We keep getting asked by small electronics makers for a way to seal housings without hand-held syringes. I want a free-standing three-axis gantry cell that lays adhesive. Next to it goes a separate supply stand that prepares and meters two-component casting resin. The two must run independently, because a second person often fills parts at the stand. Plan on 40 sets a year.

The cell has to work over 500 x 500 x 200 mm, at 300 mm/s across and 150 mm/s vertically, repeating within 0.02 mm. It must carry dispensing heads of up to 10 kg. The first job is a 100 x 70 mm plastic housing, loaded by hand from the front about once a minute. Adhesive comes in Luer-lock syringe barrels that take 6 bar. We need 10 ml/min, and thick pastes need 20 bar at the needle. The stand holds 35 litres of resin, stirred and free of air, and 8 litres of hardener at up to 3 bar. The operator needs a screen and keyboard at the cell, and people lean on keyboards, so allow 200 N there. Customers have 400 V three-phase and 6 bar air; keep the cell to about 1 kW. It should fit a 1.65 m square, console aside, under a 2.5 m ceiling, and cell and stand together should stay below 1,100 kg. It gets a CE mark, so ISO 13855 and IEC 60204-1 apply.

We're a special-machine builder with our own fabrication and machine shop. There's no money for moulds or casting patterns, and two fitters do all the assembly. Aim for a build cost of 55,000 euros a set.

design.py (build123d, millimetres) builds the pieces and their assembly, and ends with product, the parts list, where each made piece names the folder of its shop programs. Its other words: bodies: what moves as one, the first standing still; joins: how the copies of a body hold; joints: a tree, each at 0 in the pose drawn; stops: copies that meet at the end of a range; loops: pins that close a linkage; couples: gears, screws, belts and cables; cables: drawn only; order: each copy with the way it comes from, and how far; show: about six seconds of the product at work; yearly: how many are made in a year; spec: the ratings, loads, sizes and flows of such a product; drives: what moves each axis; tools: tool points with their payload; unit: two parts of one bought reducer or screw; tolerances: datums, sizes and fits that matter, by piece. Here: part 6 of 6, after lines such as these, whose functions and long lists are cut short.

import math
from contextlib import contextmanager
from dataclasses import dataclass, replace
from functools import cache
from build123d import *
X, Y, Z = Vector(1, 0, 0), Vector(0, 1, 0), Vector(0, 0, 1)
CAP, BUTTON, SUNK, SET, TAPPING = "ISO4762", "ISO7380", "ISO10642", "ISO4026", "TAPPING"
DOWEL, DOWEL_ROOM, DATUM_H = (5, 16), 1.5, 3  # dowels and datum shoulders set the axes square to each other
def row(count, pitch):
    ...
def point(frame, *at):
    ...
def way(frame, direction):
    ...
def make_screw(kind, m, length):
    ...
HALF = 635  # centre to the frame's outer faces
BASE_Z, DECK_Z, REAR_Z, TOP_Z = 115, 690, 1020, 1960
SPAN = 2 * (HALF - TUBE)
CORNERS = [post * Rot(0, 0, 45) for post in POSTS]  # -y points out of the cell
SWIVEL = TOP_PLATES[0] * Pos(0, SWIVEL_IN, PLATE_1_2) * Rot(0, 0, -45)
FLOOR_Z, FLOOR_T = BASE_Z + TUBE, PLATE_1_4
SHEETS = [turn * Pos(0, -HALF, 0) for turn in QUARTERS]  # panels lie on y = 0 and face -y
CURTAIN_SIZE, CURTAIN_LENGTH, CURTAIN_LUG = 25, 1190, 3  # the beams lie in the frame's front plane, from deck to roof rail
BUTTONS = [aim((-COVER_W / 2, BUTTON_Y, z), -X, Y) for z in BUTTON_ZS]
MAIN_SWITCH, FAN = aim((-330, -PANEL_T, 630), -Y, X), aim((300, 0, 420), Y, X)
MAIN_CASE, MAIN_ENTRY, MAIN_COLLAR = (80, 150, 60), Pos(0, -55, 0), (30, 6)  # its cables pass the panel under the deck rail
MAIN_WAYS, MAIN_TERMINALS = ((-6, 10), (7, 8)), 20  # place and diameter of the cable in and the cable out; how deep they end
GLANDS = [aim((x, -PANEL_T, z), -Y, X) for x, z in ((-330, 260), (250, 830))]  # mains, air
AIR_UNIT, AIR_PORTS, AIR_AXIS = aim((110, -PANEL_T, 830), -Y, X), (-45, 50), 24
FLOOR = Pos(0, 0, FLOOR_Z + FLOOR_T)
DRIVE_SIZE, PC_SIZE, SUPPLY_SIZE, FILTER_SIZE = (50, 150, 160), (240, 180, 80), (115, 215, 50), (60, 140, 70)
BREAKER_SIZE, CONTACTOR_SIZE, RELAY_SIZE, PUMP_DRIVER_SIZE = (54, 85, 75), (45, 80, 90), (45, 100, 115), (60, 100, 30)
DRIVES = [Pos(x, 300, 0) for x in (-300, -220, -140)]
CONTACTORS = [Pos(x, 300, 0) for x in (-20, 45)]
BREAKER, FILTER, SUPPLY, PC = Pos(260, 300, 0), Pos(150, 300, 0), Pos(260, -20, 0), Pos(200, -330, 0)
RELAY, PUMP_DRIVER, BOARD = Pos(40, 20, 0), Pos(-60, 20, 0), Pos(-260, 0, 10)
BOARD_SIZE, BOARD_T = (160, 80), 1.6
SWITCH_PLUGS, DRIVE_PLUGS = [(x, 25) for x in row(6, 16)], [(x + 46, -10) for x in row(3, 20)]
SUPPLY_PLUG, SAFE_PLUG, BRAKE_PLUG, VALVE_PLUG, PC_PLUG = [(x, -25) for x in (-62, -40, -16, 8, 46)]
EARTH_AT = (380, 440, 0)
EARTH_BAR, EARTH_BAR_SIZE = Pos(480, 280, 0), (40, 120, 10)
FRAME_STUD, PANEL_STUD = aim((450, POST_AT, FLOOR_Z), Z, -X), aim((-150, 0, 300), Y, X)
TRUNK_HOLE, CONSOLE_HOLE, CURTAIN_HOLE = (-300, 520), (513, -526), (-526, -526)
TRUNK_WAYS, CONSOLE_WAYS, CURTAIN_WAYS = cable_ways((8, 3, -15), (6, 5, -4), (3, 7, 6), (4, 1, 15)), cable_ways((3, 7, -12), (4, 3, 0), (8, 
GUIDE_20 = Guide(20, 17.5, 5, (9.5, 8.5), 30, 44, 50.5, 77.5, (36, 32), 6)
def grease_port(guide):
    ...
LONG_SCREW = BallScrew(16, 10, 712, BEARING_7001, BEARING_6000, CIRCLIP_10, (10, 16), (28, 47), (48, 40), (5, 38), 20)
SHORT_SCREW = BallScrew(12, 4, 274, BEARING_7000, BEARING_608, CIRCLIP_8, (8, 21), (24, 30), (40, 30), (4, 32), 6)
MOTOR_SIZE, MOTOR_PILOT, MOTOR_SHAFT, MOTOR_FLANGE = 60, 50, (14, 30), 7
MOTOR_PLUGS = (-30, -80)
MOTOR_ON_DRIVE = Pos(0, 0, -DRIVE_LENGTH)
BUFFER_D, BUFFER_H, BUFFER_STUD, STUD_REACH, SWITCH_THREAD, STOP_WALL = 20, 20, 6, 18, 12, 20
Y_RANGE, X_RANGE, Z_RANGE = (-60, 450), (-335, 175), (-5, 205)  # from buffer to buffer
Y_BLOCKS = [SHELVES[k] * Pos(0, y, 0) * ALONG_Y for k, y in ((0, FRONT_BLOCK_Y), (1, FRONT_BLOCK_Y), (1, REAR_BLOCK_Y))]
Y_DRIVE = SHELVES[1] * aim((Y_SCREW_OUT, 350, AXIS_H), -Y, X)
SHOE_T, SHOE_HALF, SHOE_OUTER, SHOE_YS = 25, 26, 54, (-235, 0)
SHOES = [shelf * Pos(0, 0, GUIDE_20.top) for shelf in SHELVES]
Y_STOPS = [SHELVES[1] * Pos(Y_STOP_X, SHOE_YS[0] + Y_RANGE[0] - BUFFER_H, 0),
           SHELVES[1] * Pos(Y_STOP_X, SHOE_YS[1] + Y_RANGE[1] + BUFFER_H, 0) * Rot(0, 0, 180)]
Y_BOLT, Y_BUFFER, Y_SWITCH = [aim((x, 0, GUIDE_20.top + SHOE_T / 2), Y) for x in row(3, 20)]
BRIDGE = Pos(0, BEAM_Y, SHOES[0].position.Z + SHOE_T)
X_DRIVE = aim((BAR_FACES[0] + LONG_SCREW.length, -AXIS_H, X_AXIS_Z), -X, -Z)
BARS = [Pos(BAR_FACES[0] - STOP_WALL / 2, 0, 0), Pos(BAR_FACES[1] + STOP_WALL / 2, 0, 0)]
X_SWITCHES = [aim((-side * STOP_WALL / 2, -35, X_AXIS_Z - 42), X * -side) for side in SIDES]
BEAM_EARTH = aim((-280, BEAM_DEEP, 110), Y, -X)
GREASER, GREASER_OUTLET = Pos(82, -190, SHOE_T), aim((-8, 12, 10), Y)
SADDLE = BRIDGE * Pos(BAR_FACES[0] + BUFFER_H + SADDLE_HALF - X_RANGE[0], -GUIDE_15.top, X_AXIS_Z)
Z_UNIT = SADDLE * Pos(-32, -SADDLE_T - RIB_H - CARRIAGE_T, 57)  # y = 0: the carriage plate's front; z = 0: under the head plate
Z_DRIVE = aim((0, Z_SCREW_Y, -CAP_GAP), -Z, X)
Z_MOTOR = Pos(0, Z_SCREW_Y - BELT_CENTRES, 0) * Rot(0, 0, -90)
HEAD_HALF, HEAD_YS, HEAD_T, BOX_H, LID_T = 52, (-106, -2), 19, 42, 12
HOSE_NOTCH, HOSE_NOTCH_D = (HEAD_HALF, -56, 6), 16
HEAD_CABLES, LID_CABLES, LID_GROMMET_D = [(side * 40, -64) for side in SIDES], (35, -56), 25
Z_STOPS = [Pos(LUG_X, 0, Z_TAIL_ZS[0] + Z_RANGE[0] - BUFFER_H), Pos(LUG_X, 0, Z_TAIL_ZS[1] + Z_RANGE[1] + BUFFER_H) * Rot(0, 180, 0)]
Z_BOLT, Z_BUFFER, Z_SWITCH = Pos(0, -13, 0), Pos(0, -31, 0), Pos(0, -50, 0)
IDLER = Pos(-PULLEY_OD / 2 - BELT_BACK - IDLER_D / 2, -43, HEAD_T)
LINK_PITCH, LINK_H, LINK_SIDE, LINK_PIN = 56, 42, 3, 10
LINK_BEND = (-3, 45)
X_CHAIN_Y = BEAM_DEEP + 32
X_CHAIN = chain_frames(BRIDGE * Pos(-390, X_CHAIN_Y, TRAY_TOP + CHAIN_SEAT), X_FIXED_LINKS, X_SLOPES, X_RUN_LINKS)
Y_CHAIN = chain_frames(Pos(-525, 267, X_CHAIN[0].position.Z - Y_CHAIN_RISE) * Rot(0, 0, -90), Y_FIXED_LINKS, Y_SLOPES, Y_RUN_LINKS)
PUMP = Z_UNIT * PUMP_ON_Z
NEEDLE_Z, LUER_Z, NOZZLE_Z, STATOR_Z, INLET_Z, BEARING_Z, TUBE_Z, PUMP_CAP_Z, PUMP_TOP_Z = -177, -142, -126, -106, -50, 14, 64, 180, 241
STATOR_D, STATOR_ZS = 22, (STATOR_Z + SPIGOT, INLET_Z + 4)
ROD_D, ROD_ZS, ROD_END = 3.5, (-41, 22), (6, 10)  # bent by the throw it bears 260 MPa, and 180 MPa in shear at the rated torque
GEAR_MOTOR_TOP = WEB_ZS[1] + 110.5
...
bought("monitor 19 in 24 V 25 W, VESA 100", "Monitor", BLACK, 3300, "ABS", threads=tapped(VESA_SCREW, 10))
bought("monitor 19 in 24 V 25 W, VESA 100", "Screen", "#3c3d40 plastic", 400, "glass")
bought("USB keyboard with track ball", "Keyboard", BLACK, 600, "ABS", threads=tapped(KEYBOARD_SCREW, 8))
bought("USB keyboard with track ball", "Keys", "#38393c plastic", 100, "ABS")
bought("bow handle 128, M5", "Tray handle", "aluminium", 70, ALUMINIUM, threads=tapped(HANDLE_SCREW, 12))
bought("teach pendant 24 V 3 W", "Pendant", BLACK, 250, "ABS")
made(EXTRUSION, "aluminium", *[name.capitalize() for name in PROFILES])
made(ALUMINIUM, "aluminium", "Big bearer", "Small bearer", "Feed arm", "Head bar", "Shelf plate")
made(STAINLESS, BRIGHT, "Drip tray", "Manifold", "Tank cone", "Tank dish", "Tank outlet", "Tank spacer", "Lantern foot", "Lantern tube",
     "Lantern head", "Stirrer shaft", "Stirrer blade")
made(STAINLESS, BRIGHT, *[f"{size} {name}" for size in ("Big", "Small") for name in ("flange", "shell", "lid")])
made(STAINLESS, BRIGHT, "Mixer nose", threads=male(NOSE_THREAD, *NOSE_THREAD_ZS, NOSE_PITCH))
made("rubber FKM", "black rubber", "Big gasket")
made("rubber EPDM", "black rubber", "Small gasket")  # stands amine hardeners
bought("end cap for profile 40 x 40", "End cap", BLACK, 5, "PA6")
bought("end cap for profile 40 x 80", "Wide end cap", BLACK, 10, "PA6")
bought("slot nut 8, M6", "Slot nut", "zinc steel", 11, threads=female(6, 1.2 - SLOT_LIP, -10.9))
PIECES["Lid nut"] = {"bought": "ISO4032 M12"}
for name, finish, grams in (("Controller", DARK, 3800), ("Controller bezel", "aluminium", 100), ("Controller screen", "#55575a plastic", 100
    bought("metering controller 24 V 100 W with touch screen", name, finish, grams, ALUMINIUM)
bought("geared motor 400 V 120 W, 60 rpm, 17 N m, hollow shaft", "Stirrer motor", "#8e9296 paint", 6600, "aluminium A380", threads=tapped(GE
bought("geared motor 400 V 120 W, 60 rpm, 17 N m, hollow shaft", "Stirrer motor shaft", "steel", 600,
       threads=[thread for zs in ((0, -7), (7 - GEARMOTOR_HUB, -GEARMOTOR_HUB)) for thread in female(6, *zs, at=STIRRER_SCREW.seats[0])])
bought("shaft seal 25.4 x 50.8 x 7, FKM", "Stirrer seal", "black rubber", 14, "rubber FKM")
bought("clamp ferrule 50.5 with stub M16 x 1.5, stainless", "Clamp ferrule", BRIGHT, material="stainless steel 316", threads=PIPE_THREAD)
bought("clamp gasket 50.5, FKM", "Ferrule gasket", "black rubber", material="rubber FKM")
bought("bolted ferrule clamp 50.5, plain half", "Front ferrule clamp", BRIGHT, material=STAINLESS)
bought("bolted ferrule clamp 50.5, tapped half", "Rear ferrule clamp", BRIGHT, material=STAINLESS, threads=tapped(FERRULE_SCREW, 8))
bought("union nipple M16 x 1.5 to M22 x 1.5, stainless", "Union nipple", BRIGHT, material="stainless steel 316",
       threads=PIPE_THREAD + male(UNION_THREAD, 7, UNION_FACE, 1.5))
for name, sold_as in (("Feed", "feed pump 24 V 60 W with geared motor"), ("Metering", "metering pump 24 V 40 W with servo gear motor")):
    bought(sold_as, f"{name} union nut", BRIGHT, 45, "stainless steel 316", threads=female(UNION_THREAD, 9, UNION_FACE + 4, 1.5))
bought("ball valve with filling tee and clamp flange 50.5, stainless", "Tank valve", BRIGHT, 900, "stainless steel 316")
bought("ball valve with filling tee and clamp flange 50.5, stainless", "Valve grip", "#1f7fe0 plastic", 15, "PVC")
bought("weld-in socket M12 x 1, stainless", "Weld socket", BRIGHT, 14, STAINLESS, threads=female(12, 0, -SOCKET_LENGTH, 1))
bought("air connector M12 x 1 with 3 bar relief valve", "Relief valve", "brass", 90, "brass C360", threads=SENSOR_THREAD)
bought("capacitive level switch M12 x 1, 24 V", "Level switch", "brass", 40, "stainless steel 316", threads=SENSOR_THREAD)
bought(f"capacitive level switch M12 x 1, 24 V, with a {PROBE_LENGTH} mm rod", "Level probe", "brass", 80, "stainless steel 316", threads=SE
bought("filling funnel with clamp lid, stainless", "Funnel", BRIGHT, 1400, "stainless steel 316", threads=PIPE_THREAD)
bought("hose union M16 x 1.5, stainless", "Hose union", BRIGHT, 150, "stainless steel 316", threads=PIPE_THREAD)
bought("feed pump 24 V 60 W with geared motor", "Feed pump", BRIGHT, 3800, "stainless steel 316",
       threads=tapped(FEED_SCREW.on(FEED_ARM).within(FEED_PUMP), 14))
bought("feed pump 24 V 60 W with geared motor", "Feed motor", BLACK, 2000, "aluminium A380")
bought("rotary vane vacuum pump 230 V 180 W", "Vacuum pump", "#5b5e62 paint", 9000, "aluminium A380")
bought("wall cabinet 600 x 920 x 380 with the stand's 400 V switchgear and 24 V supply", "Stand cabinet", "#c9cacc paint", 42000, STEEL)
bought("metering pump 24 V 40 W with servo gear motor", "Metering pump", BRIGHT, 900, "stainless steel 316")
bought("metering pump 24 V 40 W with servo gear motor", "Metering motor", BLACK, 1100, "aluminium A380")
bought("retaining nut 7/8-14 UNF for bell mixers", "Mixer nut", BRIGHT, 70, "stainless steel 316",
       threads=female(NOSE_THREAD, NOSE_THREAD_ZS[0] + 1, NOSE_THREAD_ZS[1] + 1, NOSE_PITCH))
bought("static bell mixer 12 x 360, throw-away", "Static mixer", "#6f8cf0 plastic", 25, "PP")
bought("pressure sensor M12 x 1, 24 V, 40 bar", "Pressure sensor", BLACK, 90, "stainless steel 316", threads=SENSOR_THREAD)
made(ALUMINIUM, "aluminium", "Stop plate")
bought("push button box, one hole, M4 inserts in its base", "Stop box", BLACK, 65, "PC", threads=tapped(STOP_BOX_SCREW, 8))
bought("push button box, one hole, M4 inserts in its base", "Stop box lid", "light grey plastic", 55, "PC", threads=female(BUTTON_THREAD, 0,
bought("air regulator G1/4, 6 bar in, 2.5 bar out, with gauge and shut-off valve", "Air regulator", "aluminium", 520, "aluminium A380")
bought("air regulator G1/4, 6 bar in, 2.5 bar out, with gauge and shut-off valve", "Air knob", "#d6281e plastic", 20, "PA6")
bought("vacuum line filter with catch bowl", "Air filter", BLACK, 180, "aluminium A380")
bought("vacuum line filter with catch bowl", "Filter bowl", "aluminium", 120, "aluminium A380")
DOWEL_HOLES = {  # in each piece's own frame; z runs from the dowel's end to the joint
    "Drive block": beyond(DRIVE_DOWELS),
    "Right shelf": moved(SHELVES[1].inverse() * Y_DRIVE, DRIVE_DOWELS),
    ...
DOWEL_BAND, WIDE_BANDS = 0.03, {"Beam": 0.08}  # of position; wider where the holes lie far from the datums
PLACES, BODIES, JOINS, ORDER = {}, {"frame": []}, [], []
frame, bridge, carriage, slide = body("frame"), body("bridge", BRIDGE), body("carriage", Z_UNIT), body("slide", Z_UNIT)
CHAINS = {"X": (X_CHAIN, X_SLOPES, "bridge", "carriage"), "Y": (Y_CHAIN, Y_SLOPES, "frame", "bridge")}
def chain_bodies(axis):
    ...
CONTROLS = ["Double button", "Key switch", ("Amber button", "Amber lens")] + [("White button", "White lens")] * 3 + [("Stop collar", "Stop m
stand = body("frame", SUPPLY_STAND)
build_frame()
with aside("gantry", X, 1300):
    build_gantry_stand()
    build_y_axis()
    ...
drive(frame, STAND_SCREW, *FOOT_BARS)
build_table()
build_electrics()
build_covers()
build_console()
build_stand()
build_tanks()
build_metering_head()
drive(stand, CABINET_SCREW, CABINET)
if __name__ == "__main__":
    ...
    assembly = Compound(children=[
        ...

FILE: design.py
        *[at * make_screw(CAP, 4, 60) for at in PLACES["Cap screw M4x60"]],  # Cap screw M4x60
        *[at * make_screw(CAP, 5, 8) for at in PLACES["Cap screw M5x8"]],  # Cap screw M5x8
        *[at * make_screw(CAP, 5, 16) for at in PLACES["Cap screw M5x16"]],  # Cap screw M5x16
        *[at * make_screw(CAP, 5, 20) for at in PLACES["Cap screw M5x20"]],  # Cap screw M5x20
        *[at * make_screw(CAP, 5, 25) for at in PLACES["Cap screw M5x25"]],  # Cap screw M5x25
        *[at * make_screw(CAP, 5, 40) for at in PLACES["Cap screw M5x40"]],  # Cap screw M5x40
        *[at * make_screw(CAP, 5, 50) for at in PLACES["Cap screw M5x50"]],  # Cap screw M5x50
        *[at * make_screw(CAP, 5, 55) for at in PLACES["Cap screw M5x55"]],  # Cap screw M5x55
        *[at * make_screw(CAP, 5, 60) for at in PLACES["Cap screw M5x60"]],  # Cap screw M5x60
        *[at * make_screw(CAP, 6, 12) for at in PLACES["Cap screw M6x12"]],  # Cap screw M6x12
        *[at * make_screw(CAP, 6, 16) for at in PLACES["Cap screw M6x16"]],  # Cap screw M6x16
        *[at * make_screw(CAP, 6, 20) for at in PLACES["Cap screw M6x20"]],  # Cap screw M6x20
        *[at * make_screw(CAP, 6, 25) for at in PLACES["Cap screw M6x25"]],  # Cap screw M6x25
        *[at * make_screw(CAP, 6, 60) for at in PLACES["Cap screw M6x60"]],  # Cap screw M6x60
        *[at * make_screw(CAP, 8, 30) for at in PLACES["Cap screw M8x30"]],  # Cap screw M8x30
        *[at * make_screw(CAP, 8, 50) for at in PLACES["Cap screw M8x50"]],  # Cap screw M8x50
        *[at * make_screw(CAP, 10, 35) for at in PLACES["Cap screw M10x35"]],  # Cap screw M10x35
        *[at * make_screw(CAP, 12, 40) for at in PLACES["Cap screw M12x40"]],  # Cap screw M12x40
        *[at * make_screw(CAP, 12, 90) for at in PLACES["Cap screw M12x90"]],  # Cap screw M12x90
        *[at * make_screw(SUNK, 8, 25) for at in PLACES["Countersunk screw M8x25"]],  # Countersunk screw M8x25
        *[at * make_screw(SET, 4, 5) for at in PLACES["Set screw M4x5"]],  # Set screw M4x5
        *[at * make_screw(SET, 6, 40) for at in PLACES["Set screw M6x40"]],  # Set screw M6x40
        *[at * make_screw(SET, 10, 10) for at in PLACES["Set screw M10x10"]],  # Set screw M10x10
        *[at * make_screw(SET, 10, 30) for at in PLACES["Set screw M10x30"]],  # Set screw M10x30
        *[at * make_screw(TAPPING, 4.2, 13) for at in PLACES["Tapping screw 4.2x13"]],  # Tapping screw 4.2x13
    ])


# ---------------------------------------------------------------- Joints, drives and cables


def joint(name, kind, on, moves, at, axis, **more):
    return {"name": name, "type": kind, "on": on, "moves": moves, "at": xyz(at.position), "axis": xyz(axis), **more}


def chain_joints(axis):
    (frames, slopes, _, _), bodies = CHAINS[axis], chain_bodies(axis)
    bends = [b - a for a, b in zip((0,) + slopes, slopes)]
    ranges = [[0, LINK_BEND[1]]] + [[end - bend for end in LINK_BEND] for bend in bends[1:]]  # the first free link lies on its tray
    return [joint(moves, "hinge", on, moves, at, way(at, -Y), range=ends, limp=True)
            for on, moves, at, ends in zip(bodies, bodies[1:], frames[1:], ranges)]


def chain_loop(axis):
    end = CHAINS[axis][0][-1]
    return {"between": chain_bodies(axis)[-2:], "at": xyz(end.position), "axis": xyz(way(end, Y))}


def screw_drive(axis, screw, torque, speed, **more):
    """Thrust from the motor's torque, at 90% efficiency; the peak is three times the rating."""
    thrust = 0.9 * 2 * math.pi * torque * 1000 / screw.lead
    return {"joint": axis, "by": [f"{axis} motor-1", f"{axis} motor shaft-1"], "rated": int(thrust), "peak": int(3 * thrust), "speed": speed, **more}


RAISED = {"Z": 200}  # the needle clears the table
JOINTS = [
    joint("Y", "slide", "frame", "bridge", BRIDGE, Y, range=Y_RANGE, after=RAISED),
    joint("X", "slide", "bridge", "carriage", SADDLE, X, range=X_RANGE, after=RAISED),
    joint("Z", "slide", "carriage", "slide", Z_UNIT, Z, range=Z_RANGE),
    joint("Y screw", "hinge", "frame", "Y screw", Y_DRIVE, Y),
    joint("X screw", "hinge", "bridge", "X screw", BRIDGE * X_DRIVE, X),
    joint("Z screw", "hinge", "slide", "Z screw", Z_UNIT * Z_DRIVE, Z),
    joint("Z motor rotor", "hinge", "slide", "Z motor rotor", Z_UNIT * Z_MOTOR, Z),
    joint("Z idler", "hinge", "slide", "Z idler", Z_UNIT * IDLER, Z),
    joint("pump", "hinge", "slide", "pump rotor", PUMP, Z),
    joint("stirrer", "hinge", "frame", "stirrer", SUPPLY_STAND * BIG_TANK, Z),
    joint("console", "hinge", "frame", "console", SWIVEL, Z, range=ARM_RANGE, holds_by=["Friction pad-1", "Swivel base-1"]),
] + chain_joints("X") + chain_joints("Y")

STOPS = [{"joint": name, "at": end, "between": [moving, f"Buffer-{number}"]} for name, ends, moving, numbers in (
    ("Y", Y_RANGE, "Right shoe-1", (1, 2)), ("X", X_RANGE, "Saddle-1", (3, 4)), ("Z", Z_RANGE, "Z tail block-1", (6, 5))) for end, number in zip(ends, numbers)]
STOPS += [{"joint": "console", "at": end, "between": ["Set screw M10x30-1", f"Stop pin-{k}"]} for k, end in enumerate(ARM_RANGE, 1)]

# Electrics
# 400 V three-phase, 10 A: gland, main switch, breaker, filter, then
#   two contactors in series to the X, Y and Z servo drives (230 V to neutral, 2.8 A each, 8.4 A peak), and
#   the power supply, which gives 24 V, 13 A through fused outputs. The earth core ends on its own lug on the floor sheet;
#   from the earth bar on that sheet, bonds go to the frame, the four base panels and the bridge, each to a stud or screw of its own.
# 24 V, always on: industrial PC 2 A, monitor 1.1 A, safety relay with the light curtain 0.5 A, the three drives' control supplies 0.9 A,
#   interface board with the six limit switches 0.3 A, fan 0.2 A.
# 24 V through the safety relay's delayed contacts: pump driver 5 A peak; the board's second inlet, for the Z brake and the air dump valve, 0.5 A.
# X, Y and Z motors: each has a power cable (4 x 0.75 mm2; Z with two more cores for its brake) and an encoder cable from its drive.
# Pump motor and its encoder: one cable each from the pump driver. Syringe: an air line from the air unit.
# Interface board: takes each axis's two limit switches to its drive and to the PC. It switches the brake for the Z drive, the dump valve for the PC.
# Emergency stop and light curtain: two channels each to the safety relay. Its instant contacts tell the PC, and make the drives brake under power:
#   curtain 10 ms, relay 10 ms and braking 22 ms ask for 100 mm (ISO 13855), and the tool stays 114 behind the beams. The Z drive holds until its
#   brake has closed. After 0.2 s the delayed contacts take off the drives' torque and the 24 V of pump, brake and valve.
#   Only the emergency stop also drops the two contactors. The amber button is the relay's reset.
# Other buttons, monitor, keyboard and pendant: to the PC.
# The stand has its own supply and stop circuit in its cabinet: 400 V to the stirrer, 230 V to the vacuum pump, 24 V to the rest.
#   Each tank has two level switches, which go to the cabinet. Its frame and tanks are bonded at a bearer.
CABLES, TRUNK_Z = [], DECK_Z + 215
CHAIN_OUT = point(Z_UNIT.inverse() * X_CHAIN[-1], LINK_PITCH + LINK_H, 0, 0)
FREE_WAYS = {TRUNK_HOLE: list(TRUNK_WAYS), CONSOLE_HOLE: list(CONSOLE_WAYS), CURTAIN_HOLE: list(CURTAIN_WAYS)}
GREY_SHEATH, BLACK_SHEATH, EARTH_SHEATH, BRAID = "#8b8d88 plastic", "black rubber", "#7fb53a plastic", "stainless steel"


def leg(on, at, *corners):
    return [(on, point(at, *corner)) for corner in corners]


def cable(d, finish, corners, bend=0):
    """Straight from corner to corner, with each corner rounded."""
    through = []
    for k, (on, at) in enumerate(corners):
        for other, sign in ((k - 1, -1), (k + 1, 1)):
            if 0 <= other < len(corners):
                run = corners[other][1] - at
                reach = min(bend or 5 * d, run.length / 2) if 0 < k < len(corners) - 1 else 0
                spot = at + run.normalized() * reach
                if not through or (spot - Vector(through[-1][1])).length > 1:
                    through.append([on, xyz(spot), xyz(run.normalized() * sign)])
    CABLES.append({"d": d, "finish": finish, "through": through})


def fixed(*corners, at=Location()):
    return leg("frame", at, *corners)


def terminal(unit, size, side, x=0, rise=70):
    """From a terminal on a unit's top, straight up."""
    y, z = side * (size[1] / 2 - 11), size[2] + 10
    return fixed((x, y, z), (x, y, max(z + 40, rise + 170)), at=FLOOR * unit)


def board_terminal(plug):
    return fixed((*plug, BOARD_T), (*plug, 210), at=FLOOR * BOARD)


def next_way(hole, d):
    """Takes a free hole of a cable's size in an entry plate, and gives its offset and a lane's number."""
    ways = FREE_WAYS[hole]
    x, y, _ = ways.pop([size for _, _, size in ways].index(d))
    return x, y, len(ways)


def wire_base():
    rear, middle = SHEETS[2], GLANDS[0].position
    switch = [fixed((x, 0, MAIN_TERMINALS), (x, 0, -170), at=rear * MAIN_SWITCH * MAIN_ENTRY) for x, _ in MAIN_WAYS]
    cable(10, BLACK_SHEATH, fixed((middle.X, -150, 5), (middle.X, -150, middle.Z), (middle.X, 170, middle.Z), at=rear) + switch[0][::-1])
    cable(4, EARTH_SHEATH, fixed((middle.X, 60, middle.Z - 7), (middle.X, 130, middle.Z - 7), at=rear)
          + fixed((70, 0, 40), (70, 0, 2.5), (20, 0, 2.5), at=FLOOR * Pos(EARTH_AT)))
    for k, (stud, end) in enumerate(zip([FRAME_STUD] + [sheet * PANEL_STUD for sheet in SHEETS], (1, -1, -1, 1, -1))):
        lug = fixed((20, 0, 3.5), (50, 0, 3.5), (50, 0, 110), at=stud)
        cable(4, EARTH_SHEATH, terminal(EARTH_BAR, EARTH_BAR_SIZE, end, 7 * k - 14, 150 + 6 * k)
              + fixed((lug[-1][1].X, lug[-1][1].Y, FLOOR_Z + 326 + 6 * k)) + lug[::-1])
    cable(8, BLACK_SHEATH, switch[1] + terminal(BREAKER, BREAKER_SIZE, 1)[::-1])
    runs = [((BREAKER, BREAKER_SIZE, -1), (FILTER, FILTER_SIZE, -1), 8), ((FILTER, FILTER_SIZE, 1, -15), (CONTACTORS[1], CONTACTOR_SIZE, 1), 8),
            ((FILTER, FILTER_SIZE, 1, 15), (SUPPLY, SUPPLY_SIZE, 1, -40, 100), 6),
            ((CONTACTORS[1], CONTACTOR_SIZE, -1, 10), (CONTACTORS[0], CONTACTOR_SIZE, -1, -10), 6),
            ((SUPPLY, SUPPLY_SIZE, -1, 40), (PC, PC_SIZE, 1, 100), 5), ((SUPPLY, SUPPLY_SIZE, -1, 20), (RELAY, RELAY_SIZE, -1, 17), 5),
            ((RELAY, RELAY_SIZE, -1, -17), (PUMP_DRIVER, PUMP_DRIVER_SIZE, -1, 20), 5), ((RELAY, RELAY_SIZE, -1, 12, 100), (PC, PC_SIZE, 1, -20, 100), 4),
            ((SUPPLY, SUPPLY_SIZE, -1, 0, 50), (RELAY, RELAY_SIZE, -1, 6, 50), 4), ((PC, PC_SIZE, 1, 80, 90), (PUMP_DRIVER, PUMP_DRIVER_SIZE, -1, -20, 90), 4)]
    runs += [((RELAY, RELAY_SIZE, 1, x, 30), (at, CONTACTOR_SIZE, -1, -x, 30), 4) for x, at in zip((-6, 6), CONTACTORS)]
    for k, at in enumerate(DRIVES):
        runs += [((CONTACTORS[0], CONTACTOR_SIZE, 1, 12 * k - 12, 70 + 10 * k), (at, DRIVE_SIZE, 1, 16, 70 + 10 * k), 6),
                 ((PC, PC_SIZE, 1, 60 - 15 * k, 110), (at, DRIVE_SIZE, -1, 10, 110), 5),
                 ((RELAY, RELAY_SIZE, 1, 0, 120 + 5 * k), (at, DRIVE_SIZE, -1, -10, 120 + 5 * k), 4),
                 ((SUPPLY, SUPPLY_SIZE, 1, 10 * k, 140 + 5 * k), (at, DRIVE_SIZE, -1, 18, 140 + 5 * k), 4)]
        cable(4, GREY_SHEATH, board_terminal(DRIVE_PLUGS[k]) + terminal(at, DRIVE_SIZE, -1, -18, 50)[::-1])
    for start, end, d in runs:
        cable(d, BLACK_SHEATH, terminal(*start) + terminal(*end)[::-1])
    cable(4, BLACK_SHEATH, terminal(SUPPLY, SUPPLY_SIZE, -1, -15, 30) + board_terminal(SUPPLY_PLUG)[::-1])
    cable(4, BLACK_SHEATH, terminal(RELAY, RELAY_SIZE, -1, 0, 50) + board_terminal(SAFE_PLUG)[::-1])
    cable(6, GREY_SHEATH, terminal(PC, PC_SIZE, 1, 10, 50) + board_terminal(PC_PLUG)[::-1])
    cable(3, BLACK_SHEATH, terminal(SUPPLY, SUPPLY_SIZE, -1, -30, 140) + fixed((0, 0, 100), (0, 0, 25), at=rear * FAN))
    air, (inlet, outlet), gland = rear * AIR_UNIT, AIR_PORTS, GLANDS[1].position.X - AIR_UNIT.position.X
    cable(6, "#1f7fe0 plastic", fixed((inlet - 60, 5 - AIR_UNIT.position.Z, 150), (inlet - 60, 5 - AIR_UNIT.position.Z, AIR_AXIS), (inlet - 60, 0, AIR_AXIS),
                                      (inlet, 0, AIR_AXIS), at=air))
    x, y, _ = next_way(TRUNK_HOLE, 3)
    cable(3, BLACK_SHEATH, board_terminal(VALVE_PLUG) + fixed((*TRUNK_HOLE, 560), (*TRUNK_HOLE, AIR_UNIT.position.Z), at=Pos(x, y))
          + fixed((gland + 2.5, 0, -60), (gland + 2.5, 0, 90), (90, 35, 90), (80, 35, AIR_AXIS), (40, 35, AIR_AXIS), at=air))
    return fixed((outlet, 0, AIR_AXIS), (95, 0, AIR_AXIS), (100, 0, 75), (gland - 2, 0, 75), (gland - 2, 0, -70), at=air)


def through_chain(axis, y, z):
    frames, bodies = CHAINS[axis][0], chain_bodies(axis)
    corners = [corner for on, at in zip(bodies, frames) for corner in leg(on, at, (0, y, z))]
    return leg(bodies[0], frames[0], (-LINK_H, y, z)) + corners[1:] + leg(bodies[-1], frames[-1], (LINK_PITCH + LINK_H, y, z))

def wire_gantry(air_outlet):
    """Each cable keeps its own lane through the deck, the duct and the chains."""

    def route(d, finish, start, side, onward, in_chain=None):
        x, y, k = (0, 24, 3) if start is air_outlet else next_way(TRUNK_HOLE, d)
        lane = Pos(x, y, 9 * (k % 7) - 27)
        trunk = fixed((*TRUNK_HOLE, 540), at=lane) * (start is not air_outlet)
        trunk += fixed((*TRUNK_HOLE, TRUNK_Z), (side * 530, TRUNK_HOLE[1], TRUNK_Z), at=lane)
        if in_chain:
            trunk += fixed((-530, TRUNK_HOLE[1], Y_CHAIN[0].position.Z), at=lane) + through_chain("Y", *in_chain)
            trunk += leg("bridge", BRIDGE * Pos(in_chain[0], in_chain[0] / 3, -in_chain[1]), (-525, 260, 222), (-455, 260, 222))
        cable(d, finish, start + trunk + onward)

    def drive_plug(k, x):
        return terminal(DRIVES[k], DRIVE_SIZE, 1, x, 130)

    def to_motor(on, at, z):
        return leg(on, at * MOTOR_ON_DRIVE, (0, 105, z), (0, MOTOR_SIZE / 2 + 13, z))

    def to_switch(on, at):
        return leg(on, at, (0, 0, -STOP_WALL - 30), (0, 0, -STOP_WALL - 8))

    def on_bridge(*corners):
        return leg("bridge", BRIDGE, *corners)

    def to_carriage(y, z):
        return on_bridge(*[(-478 + y / 3, X_CHAIN_Y + y + back, 222 + z) for back in (50, 0)]) + through_chain("X", y, z)

    def over_arch(y, z, dx, dy):
        arch = leg("carriage", Z_UNIT, (-270 - y, CHAIN_OUT.Y + y, CHAIN_OUT.Z - z), (-270 - y, 75 - y, 222 + z), (-60, 40 - y, 228 + z))
        arch += leg("slide", Z_UNIT, (70 + z, -10 - y, 250 + z), (95 + z, -56 - y, 175))
        return to_carriage(y, z) + arch + leg("slide", Z_UNIT * Pos(LID_CABLES[0] + dx, LID_CABLES[1] + dy, 0), (0, 0, 120), (0, 0, 56))

    for d, x, z in ((8, -16, MOTOR_PLUGS[0]), (6, 0, MOTOR_PLUGS[1])):
        route(d, GREY_SHEATH, drive_plug(1, x), 1, fixed((530 + x, TRUNK_HOLE[1] + 45, TRUNK_Z + 90), (545, 560, 1424)) + to_motor("frame", Y_DRIVE, z))
        route(d, GREY_SHEATH, drive_plug(0, x), -1, on_bridge((-440, 150, 120 + x), (-380, 72, 120 + x), (468 - z, 72, 120 + x), (468 - z, 40, 165),
            (468 - z, -137, 165)) + to_motor("bridge", BRIDGE * X_DRIVE, z), (22, x / 2 + 4))
    route(3, BLACK_SHEATH, board_terminal(SWITCH_PLUGS[0]), 1, fixed((520, 480, 1240), (480, 440, 1240), (480, -415, 1240), (480, -415, 1329.5))
          + to_switch("frame", Y_STOPS[0] * Y_SWITCH))
    route(3, BLACK_SHEATH, board_terminal(SWITCH_PLUGS[1]), 1, fixed((520, 535, 1240), (440, 550, 1329.5)) + to_switch("frame", Y_STOPS[1] * Y_SWITCH))
    route(3, BLACK_SHEATH, board_terminal(SWITCH_PLUGS[2]), -1, on_bridge((-440, 150, 53), (-370, 80, 53))
          + to_switch("bridge", BRIDGE * BARS[0] * X_SWITCHES[0]), (14, 8))
    route(3, BLACK_SHEATH, board_terminal(SWITCH_PLUGS[3]), -1, on_bridge((-440, 150, 90), (-380, 72, 90), (490, 72, 90), (490, 40, 48),
        (490, -35, 48)) + to_switch("bridge", BRIDGE * BARS[1] * X_SWITCHES[1]), (14, -8))
    for plug, y, at, corners in zip(SWITCH_PLUGS[4:], (-12, 12), Z_STOPS, ([(-100, -30, -384)], [])):
        down = leg("carriage", Z_UNIT, (-235, CHAIN_OUT.Y + y, CHAIN_OUT.Z - 9), (-235, 60, 170), (-100, -30 + y / 3, 170), (-100, -30 + y / 3, 20), *corners)
        route(3, BLACK_SHEATH, board_terminal(plug), -1, to_carriage(y, 9) + down + to_switch("carriage", Z_UNIT * at * Z_SWITCH), (y, 0))
    right, left, entry = HEAD_CABLES[1], HEAD_CABLES[0], (LID_CABLES[0] - 5, LID_CABLES[1])
    route(8, GREY_SHEATH, drive_plug(2, -16), -1, over_arch(-12, -5, 4, -5) + leg("slide", Z_UNIT, (right[0], right[1] - 1, 20), (right[0], right[1] - 3, 0),
        (37, -70, -19)), (-22, -4))
    route(6, GREY_SHEATH, drive_plug(2, 0), -1, over_arch(-3, -5, 6, 3) + leg("slide", Z_UNIT, (right[0], right[1] + 5, 30), (right[0], right[1] + 5, 0),
        (44, -52, -45), (38, -70, -69)), (-22, 6))
    for y, dy, plug in ((5, -3.2, PLUGS[0]), (12, 3.2, PLUGS[1])):
        across = leg("slide", Z_UNIT * Pos(0, dy, 0), (*entry, 82), (*entry, 46), (-5, -60, 43), (*left, 40), (*left, 4), (*left, -38), (-80, -90, -45),
                     (-85 + 3 * dy, -135, -75))
        route(6, GREY_SHEATH, terminal(PUMP_DRIVER, PUMP_DRIVER_SIZE, 1, 4 * dy, 130), -1,
              over_arch(y, -5, -5, dy)[:-1] + across + leg("slide", PUMP * plug, (0, 0, 110), (0, 0, 66)), (-5, 2 * dy))
    notch = (HOSE_NOTCH[1], HEAD_T + HOSE_NOTCH[2])
    hang = leg("slide", Z_UNIT, (right[0], *notch), (85, *notch), (105, -70, -25), (115, -100, -90), (135, -135, -150))
    hang += leg("slide", PUMP * SYRINGE, (0, 0, SYRINGE_ZS[1] + 80), (0, 0, SYRINGE_ZS[1] + 34))
    route(4, BLACK_SHEATH, air_outlet, -1, over_arch(0, 4, 1, 8) + hang, (4, 0))
    for plug in PLUGS:  # from the sockets to the gear motor and its encoder
        cable(4, BLACK_SHEATH, leg("slide", PUMP * plug, (0, 0, -8), (0, 0, GEAR_MOTOR_TOP - PUMP_TOP_Z)))
    greaser, block_end = SHOES[0] * GREASER * GREASER_OUTLET, Y_BLOCKS[0] * grease_port(GUIDE_20)
    cable(4, "#d8d8d4 plastic", leg("bridge", greaser, (0, 0, 6), (0, 0, 28)) + leg("bridge", SHOES[0], (15, -100, SHOE_T + 10))
          + leg("bridge", block_end, (0, 0, 56), (0, 0, 0)))
    bond = on_bridge((-440, 150, 140), (-360, 90, 110)) + leg("bridge", BRIDGE * BEAM_EARTH, (50, 0, 4), (20, 0, 2.5))
    route(4, EARTH_SHEATH, terminal(EARTH_BAR, EARTH_BAR_SIZE, 1, 0, 130), -1, bond, (-14, 9))
    cable(3, BLACK_SHEATH, board_terminal(BRAKE_PLUG) + terminal(DRIVES[2], DRIVE_SIZE, 1, -8, 60)[::-1])  # the brake's cores join the Z power cable here


def wire_controls():
    def into_base(d, end, hole=CONSOLE_HOLE):
        x, y, k = next_way(hole, d)
        return fixed((*hole, DECK_Z + 45), (*hole, 500 + 4 * k), at=Pos(x, y)) + end[::-1]

    under = DECK_Z + 6  # the buttons' cables pass under the light curtain
    for k, (at, y) in enumerate(zip(BUTTONS, row(len(BUTTONS), 4))):
        down = fixed((-8, 13, -45), at=CORNERS[0] * at) + fixed((-48, -40, at.position.Z - 25), (-62 + y * 1.5, -53, at.position.Z - 70),
                                                                (-62 + y * 1.5, -53, under), (-72 + y / 2, 8 + y / 2, under), at=CORNERS[0])
        to_relay = CONTROLS[k][0] in ("Amber button", "Stop collar")
        end = terminal(RELAY, RELAY_SIZE, -1, -6 - k) if to_relay else terminal(PC, PC_SIZE, -1, 100 - 10 * k)
        cable(3, BLACK_SHEATH, down + fixed((535 + y, -600, under), (515 + y, -570, DECK_Z + 45)) + into_base(3, end))
    for side, hole in ((1, CONSOLE_HOLE), (-1, CURTAIN_HOLE)):
        x = side * (SPAN - CURTAIN_SIZE) / 2
        cable(4, BLACK_SHEATH, fixed((x, CURTAIN_SIZE / 2 - HALF, DECK_Z + 35), (x, 55 - HALF, DECK_Z + 35)) + into_base(4, terminal(RELAY, RELAY_SIZE, -1, 3), hole))
    desk, height = CONSOLE * DESK, HOLDER_SIZE[2] + 6
    monitor = leg("console", CONSOLE, (0, MONITOR_YS[0] + BEZEL_DEEP, LEAD_HOLES[0] - 6), (0, 0, LEAD_HOLES[0] - 6))
    keyboard = leg("console", desk, (0, KEYBOARD_YS[1], 8), (0, -30, 8)) + leg("console", CONSOLE, (-8, -70, LEAD_HOLES[1]), (-8, 0, LEAD_HOLES[1]))
    pendant = leg("console", desk * HOLDER, (12, -25, height), (12, -25, height + 35), (-25, -10, height + 25)) + leg("console", CONSOLE,
        (150, -75, LEAD_HOLES[1]), (8, -80, LEAD_HOLES[1]), (8, 0, LEAD_HOLES[1]))
    for d, y, start in ((8, 0, monitor), (4, -8, keyboard), (4, 8, pendant)):
        arm = leg("console", ARM * Pos(0, y, 0), (ARM_REACH, 0, DROP_END - 40), (ARM_REACH, 0, ARM_AXIS_Z), (0, 0, ARM_AXIS_Z), (0, 0, HUB_TOP - 10))
        cable(d, BLACK_SHEATH, start + arm + fixed((0, y, 0), at=SWIVEL) + into_base(d, terminal(PC, PC_SIZE, -1, 2 * y)))


def wire_stand():
    def at(place, *corners):
        return fixed(*corners, at=SUPPLY_STAND * place)

    def via(*corners):
        return at(Location(), *corners)

    holes = {side: iter(xs) for side, xs in CABINET_HOLES.items()}

    def to_cabinet(d, finish, corners, side, bend=60):
        x = next(holes[side])
        cable(d, finish, corners + at(CABINET, (x, -70, TERMINAL_Z), (x, TERMINAL_Y, TERMINAL_Z)), bend)

    inlets = [at(MANIFOLD * pump, (-110, 0, 130), (-42, 0, 130)) for pump in METERING_PUMPS]
    lid, small_lid = BIG_TANK * Pos(0, 0, LID_TOP), SMALL_TANK * Pos(0, 0, LID_TOP)
    union = at(SMALL_TANK * SMALL_OUTLET, (0, 0, -OUTLET_H - 95), (0, 0, -OUTLET_H - 250))
    cable(16, BRAID, union + via((-50, 480, 240), (-230, 470, 450), (-170, 470, 1230), (120, 480, 1230)) + inlets[0], 170)
    cable(16, BRAID, at(FEED_PUMP * FEED_AXIS, (0, 0, 270), (0, 0, 330)) + via((335, 610, 100), (315, 545, 140), (60, 470, 640))
          + via((20, 470, 1150), (200, 555, 1200)) + inlets[1], 120)
    cable(16, BRAID, at(lid * Pos(VALVE_AT), (-95, 0, 145), (-225, 0, 145))
          + via((-265, 560, 1250), (-265, 600, 420), (-265, 900, 420), (-150, 880, 525), (20, 880, 525), (95, 875, 495))
          + at(AIR_FILTER, (-100, 0, -15), (-29, 0, -15)), 140)
    cable(6, "#e8d21a plastic", at(lid * Pos(RELIEF_AT), (0, 0, 65), (0, 0, 150)) + at(lid, (30, 100, 215), (-60, 60, 200))
          + at(lid * Pos(VALVE_AT), (-15, 60, 170), (0, 20, 160)), 120)
    cable(6, BLACK_SHEATH, at(REGULATOR, (-26, -26, -109), (-70, -26, -109), (-70, -26, 130)) + via((-320, 270, 1220))
          + at(small_lid * Pos(SMALL_RELIEF_AT), (-60, 40, 105), (0, 0, 125), (0, 0, 65)), 110)
    cable(12, BRAID, at(AIR_FILTER, (0, 29, -11), (0, 130, -11)) + at(VACUUM_PUMP, (-35, 0, 300), (-35, 0, 185)), 70)
    to_cabinet(8, "#d8d8d4 plastic", at(BIG_TANK * GEARMOTOR, (-77, -85, 168), (-330, -85, 140), (-330, -85, -230))
               + via((-260, 620, 1370), (-260, 700, 1250)), -1, 190)
    onward = via((-240, 25, 640), (-295, 30, 640), (-295, 55, 1000)), via((-280, 390, 1000))
    for k, (switch, corners) in enumerate(zip(LEVEL_SWITCHES, onward)):
        to_cabinet(5, BLACK_SHEATH, at(SMALL_TANK * switch, (0, 0, 42), (0, 0, 80)) + corners
                   + via((-280 + 8 * k, 500, 1000), (-240 + 8 * k, 790, 1000)), -1, 90)
    to_cabinet(5, BLACK_SHEATH, at(BIG_TANK * LOW_SWITCH, (0, 0, 42), (0, 0, 85)) + via((-150, 830, 700), (-205, 800, 900)), -1, 30)
    to_cabinet(8, BLACK_SHEATH, at(FEED_PUMP * FEED_AXIS, (-57, -17, -375), (-135, -17, -375)) + via((-280, 560, 680), (-215, 790, 900)), -1)
    to_cabinet(8, BLACK_SHEATH, at(VACUUM_PUMP, (50, -82, 210), (50, -160, 210)) + via((-190, 780, 420), (-190, 790, 900)), -1)
    for pump in METERING_PUMPS:
        to_cabinet(8, BLACK_SHEATH, at(MANIFOLD * pump, (-27, 0, 356), (-39, 0, 338), (-39, 0, 290), (-80, 20, 280)) + via((280, 700, 1250)), 1, 40)
    for sensor in PRESSURE_SENSORS:
        loop = point(MANIFOLD * sensor, 0, 0, 100)
        to_cabinet(5, BLACK_SHEATH, at(MANIFOLD * sensor, (0, 0, 62)) + via(loop, (loop.X, loop.Y, 880))
                   + via((390, (MANIFOLD * sensor).position.Y, 880), (295, 485, 900), (295, 485, 1240), (275, 700, 1240)), 1, 40)
    to_cabinet(8, BLACK_SHEATH, at(CONTROLLER, (60, CONTROLLER_SIZE[1] / 2, 60), (60, 200, 60)) + via((280, 485, 1160), (280, 500, 1235), (260, 700, 1240)), 1)
    to_cabinet(6, BLACK_SHEATH, at(STOP_BOX * STOP_BOX_GLAND, (0, 0, 20), (0, 0, 66)) + via((285, 790, 990), (285, 790, 1225)), 1, 25)
    to_cabinet(5, GREY_SHEATH, at(lid * Pos(PROBE_AT), (0, 0, 42), (0, 0, 92), (110, 120, 60)) + via((215, 740, 1250)), 1, 30)
    to_cabinet(4, EARTH_SHEATH, at(BIG_BEARERS[1] * BEARER_EARTH, (20, 0, 2.5), (60, 0, 2.5), (60, 0, -95)), 1, 20)
    cable(10, BLACK_SHEATH, via((MAINS_X, 1280, 5), (MAINS_X, 1230, 5), (MAINS_X, 960, 500)) + at(CABINET, (MAINS_X, TERMINAL_Y + 10, TERMINAL_Z - 20)), 60)


wire_gantry(wire_base())
wire_controls()
wire_stand()

product = {
    "name": "Three-axis dispensing gantry robot cell with supply stand",
    "yearly": 40,
    "pieces": PIECES,
    "bodies": BODIES,
    "joins": JOINS,
    "joints": JOINTS,
    "stops": STOPS,
    "loops": [chain_loop("X"), chain_loop("Y")],
    "couples": [
        {"follows": "Y screw", "drive": "Y", "ratio": -360 / LONG_SCREW.lead, "between": ["Long ball screw-1", "Long ball nut-1"], "unit": True},
        {"follows": "X screw", "drive": "X", "ratio": -360 / LONG_SCREW.lead, "between": ["Long ball screw-2", "Long ball nut-2"], "unit": True},
        {"follows": "Z screw", "drive": "Z", "ratio": 360 / SHORT_SCREW.lead, "between": ["Short ball screw-1", "Short ball nut-1"], "unit": True},
        {"follows": "Z motor rotor", "drive": "Z screw", "between": ["Motor pulley-1", "Screw pulley-1"], "belt": "Belt-1"},
    ],
    "drives": [
        screw_drive("Y", LONG_SCREW, 1.27, 300),
        screw_drive("X", LONG_SCREW, 0.64, 300),
        screw_drive("Z", SHORT_SCREW, 0.95 * 0.64, 150, brake=True),
        {"joint": "pump", "by": ["Gear motor-1", "Gear motor shaft-1"], "rated": 1.5, "peak": 3, "speed": 480},
        {"joint": "stirrer", "by": ["Stirrer motor-1", "Stirrer motor shaft-1"], "rated": 17, "peak": 30, "speed": 360},
    ],
    "tools": [{"on": "Needle-1", "at": xyz(point(PUMP, 0, 0, NEEDLE_Z)), "payload_kg": 10}],
    "cables": CABLES,
    "order": ORDER,
    "show": [
        {"move": {"Z": 190}, "seconds": 1},
        {"move": {"Y": 203, "X": -6}, "seconds": 1},
        {"move": {"Z": 20}, "seconds": 1.2},
        {"move": {"X": -100, "pump": 360, "stirrer": 300}, "seconds": 0.8, "steady": True},
        {"move": {"Y": 267, "pump": 600, "stirrer": 500}, "seconds": 0.6, "steady": True},
        {"move": {"X": -6, "pump": 960, "stirrer": 780}, "seconds": 0.8, "steady": True},
        {"move": {"Y": 203, "pump": 1200, "stirrer": 980}, "seconds": 0.6, "steady": True},
        {"move": {"Z": 190}, "seconds": 1.2},
        {"move": {"X": -150, "Y": 0}, "seconds": 1.2},
    ],
    "tolerances": {name: {"features": [{"at": xyz(point(at, 0, 0, DOWEL[1] / 4)), "d": DOWEL[0], "position": WIDE_BANDS.get(name, DOWEL_BAND)}
                                       for at in holes]} for name, holes in DOWEL_HOLES.items()},
    "spec": {
        "grams": 850000 + 130000,
        "volts": 400,
        "watts": 1000,
        "loads": [{"on": "Keyboard tray-1", "newtons": 200}, {"in": "Small shell-1", "bar": 3}],
        "flows": [  # on each side of the stator, whose cavities are shut
            {"of": "adhesive", "bar": 6, "in": xyz(point(PUMP * SYRINGE, 0, 0, SYRINGE_ZS[0] + 20)), "out": xyz(point(PUMP, 4, 0, ROD_ZS[0] + 2)), "bore": 1},
            {"of": "adhesive", "bar": 20, "in": xyz(point(PUMP, 0, 0, STATOR_ZS[0] - 4)), "out": xyz(point(PUMP, 0, 0, NEEDLE_Z + 2)), "bore": 1},
        ],
    },
}
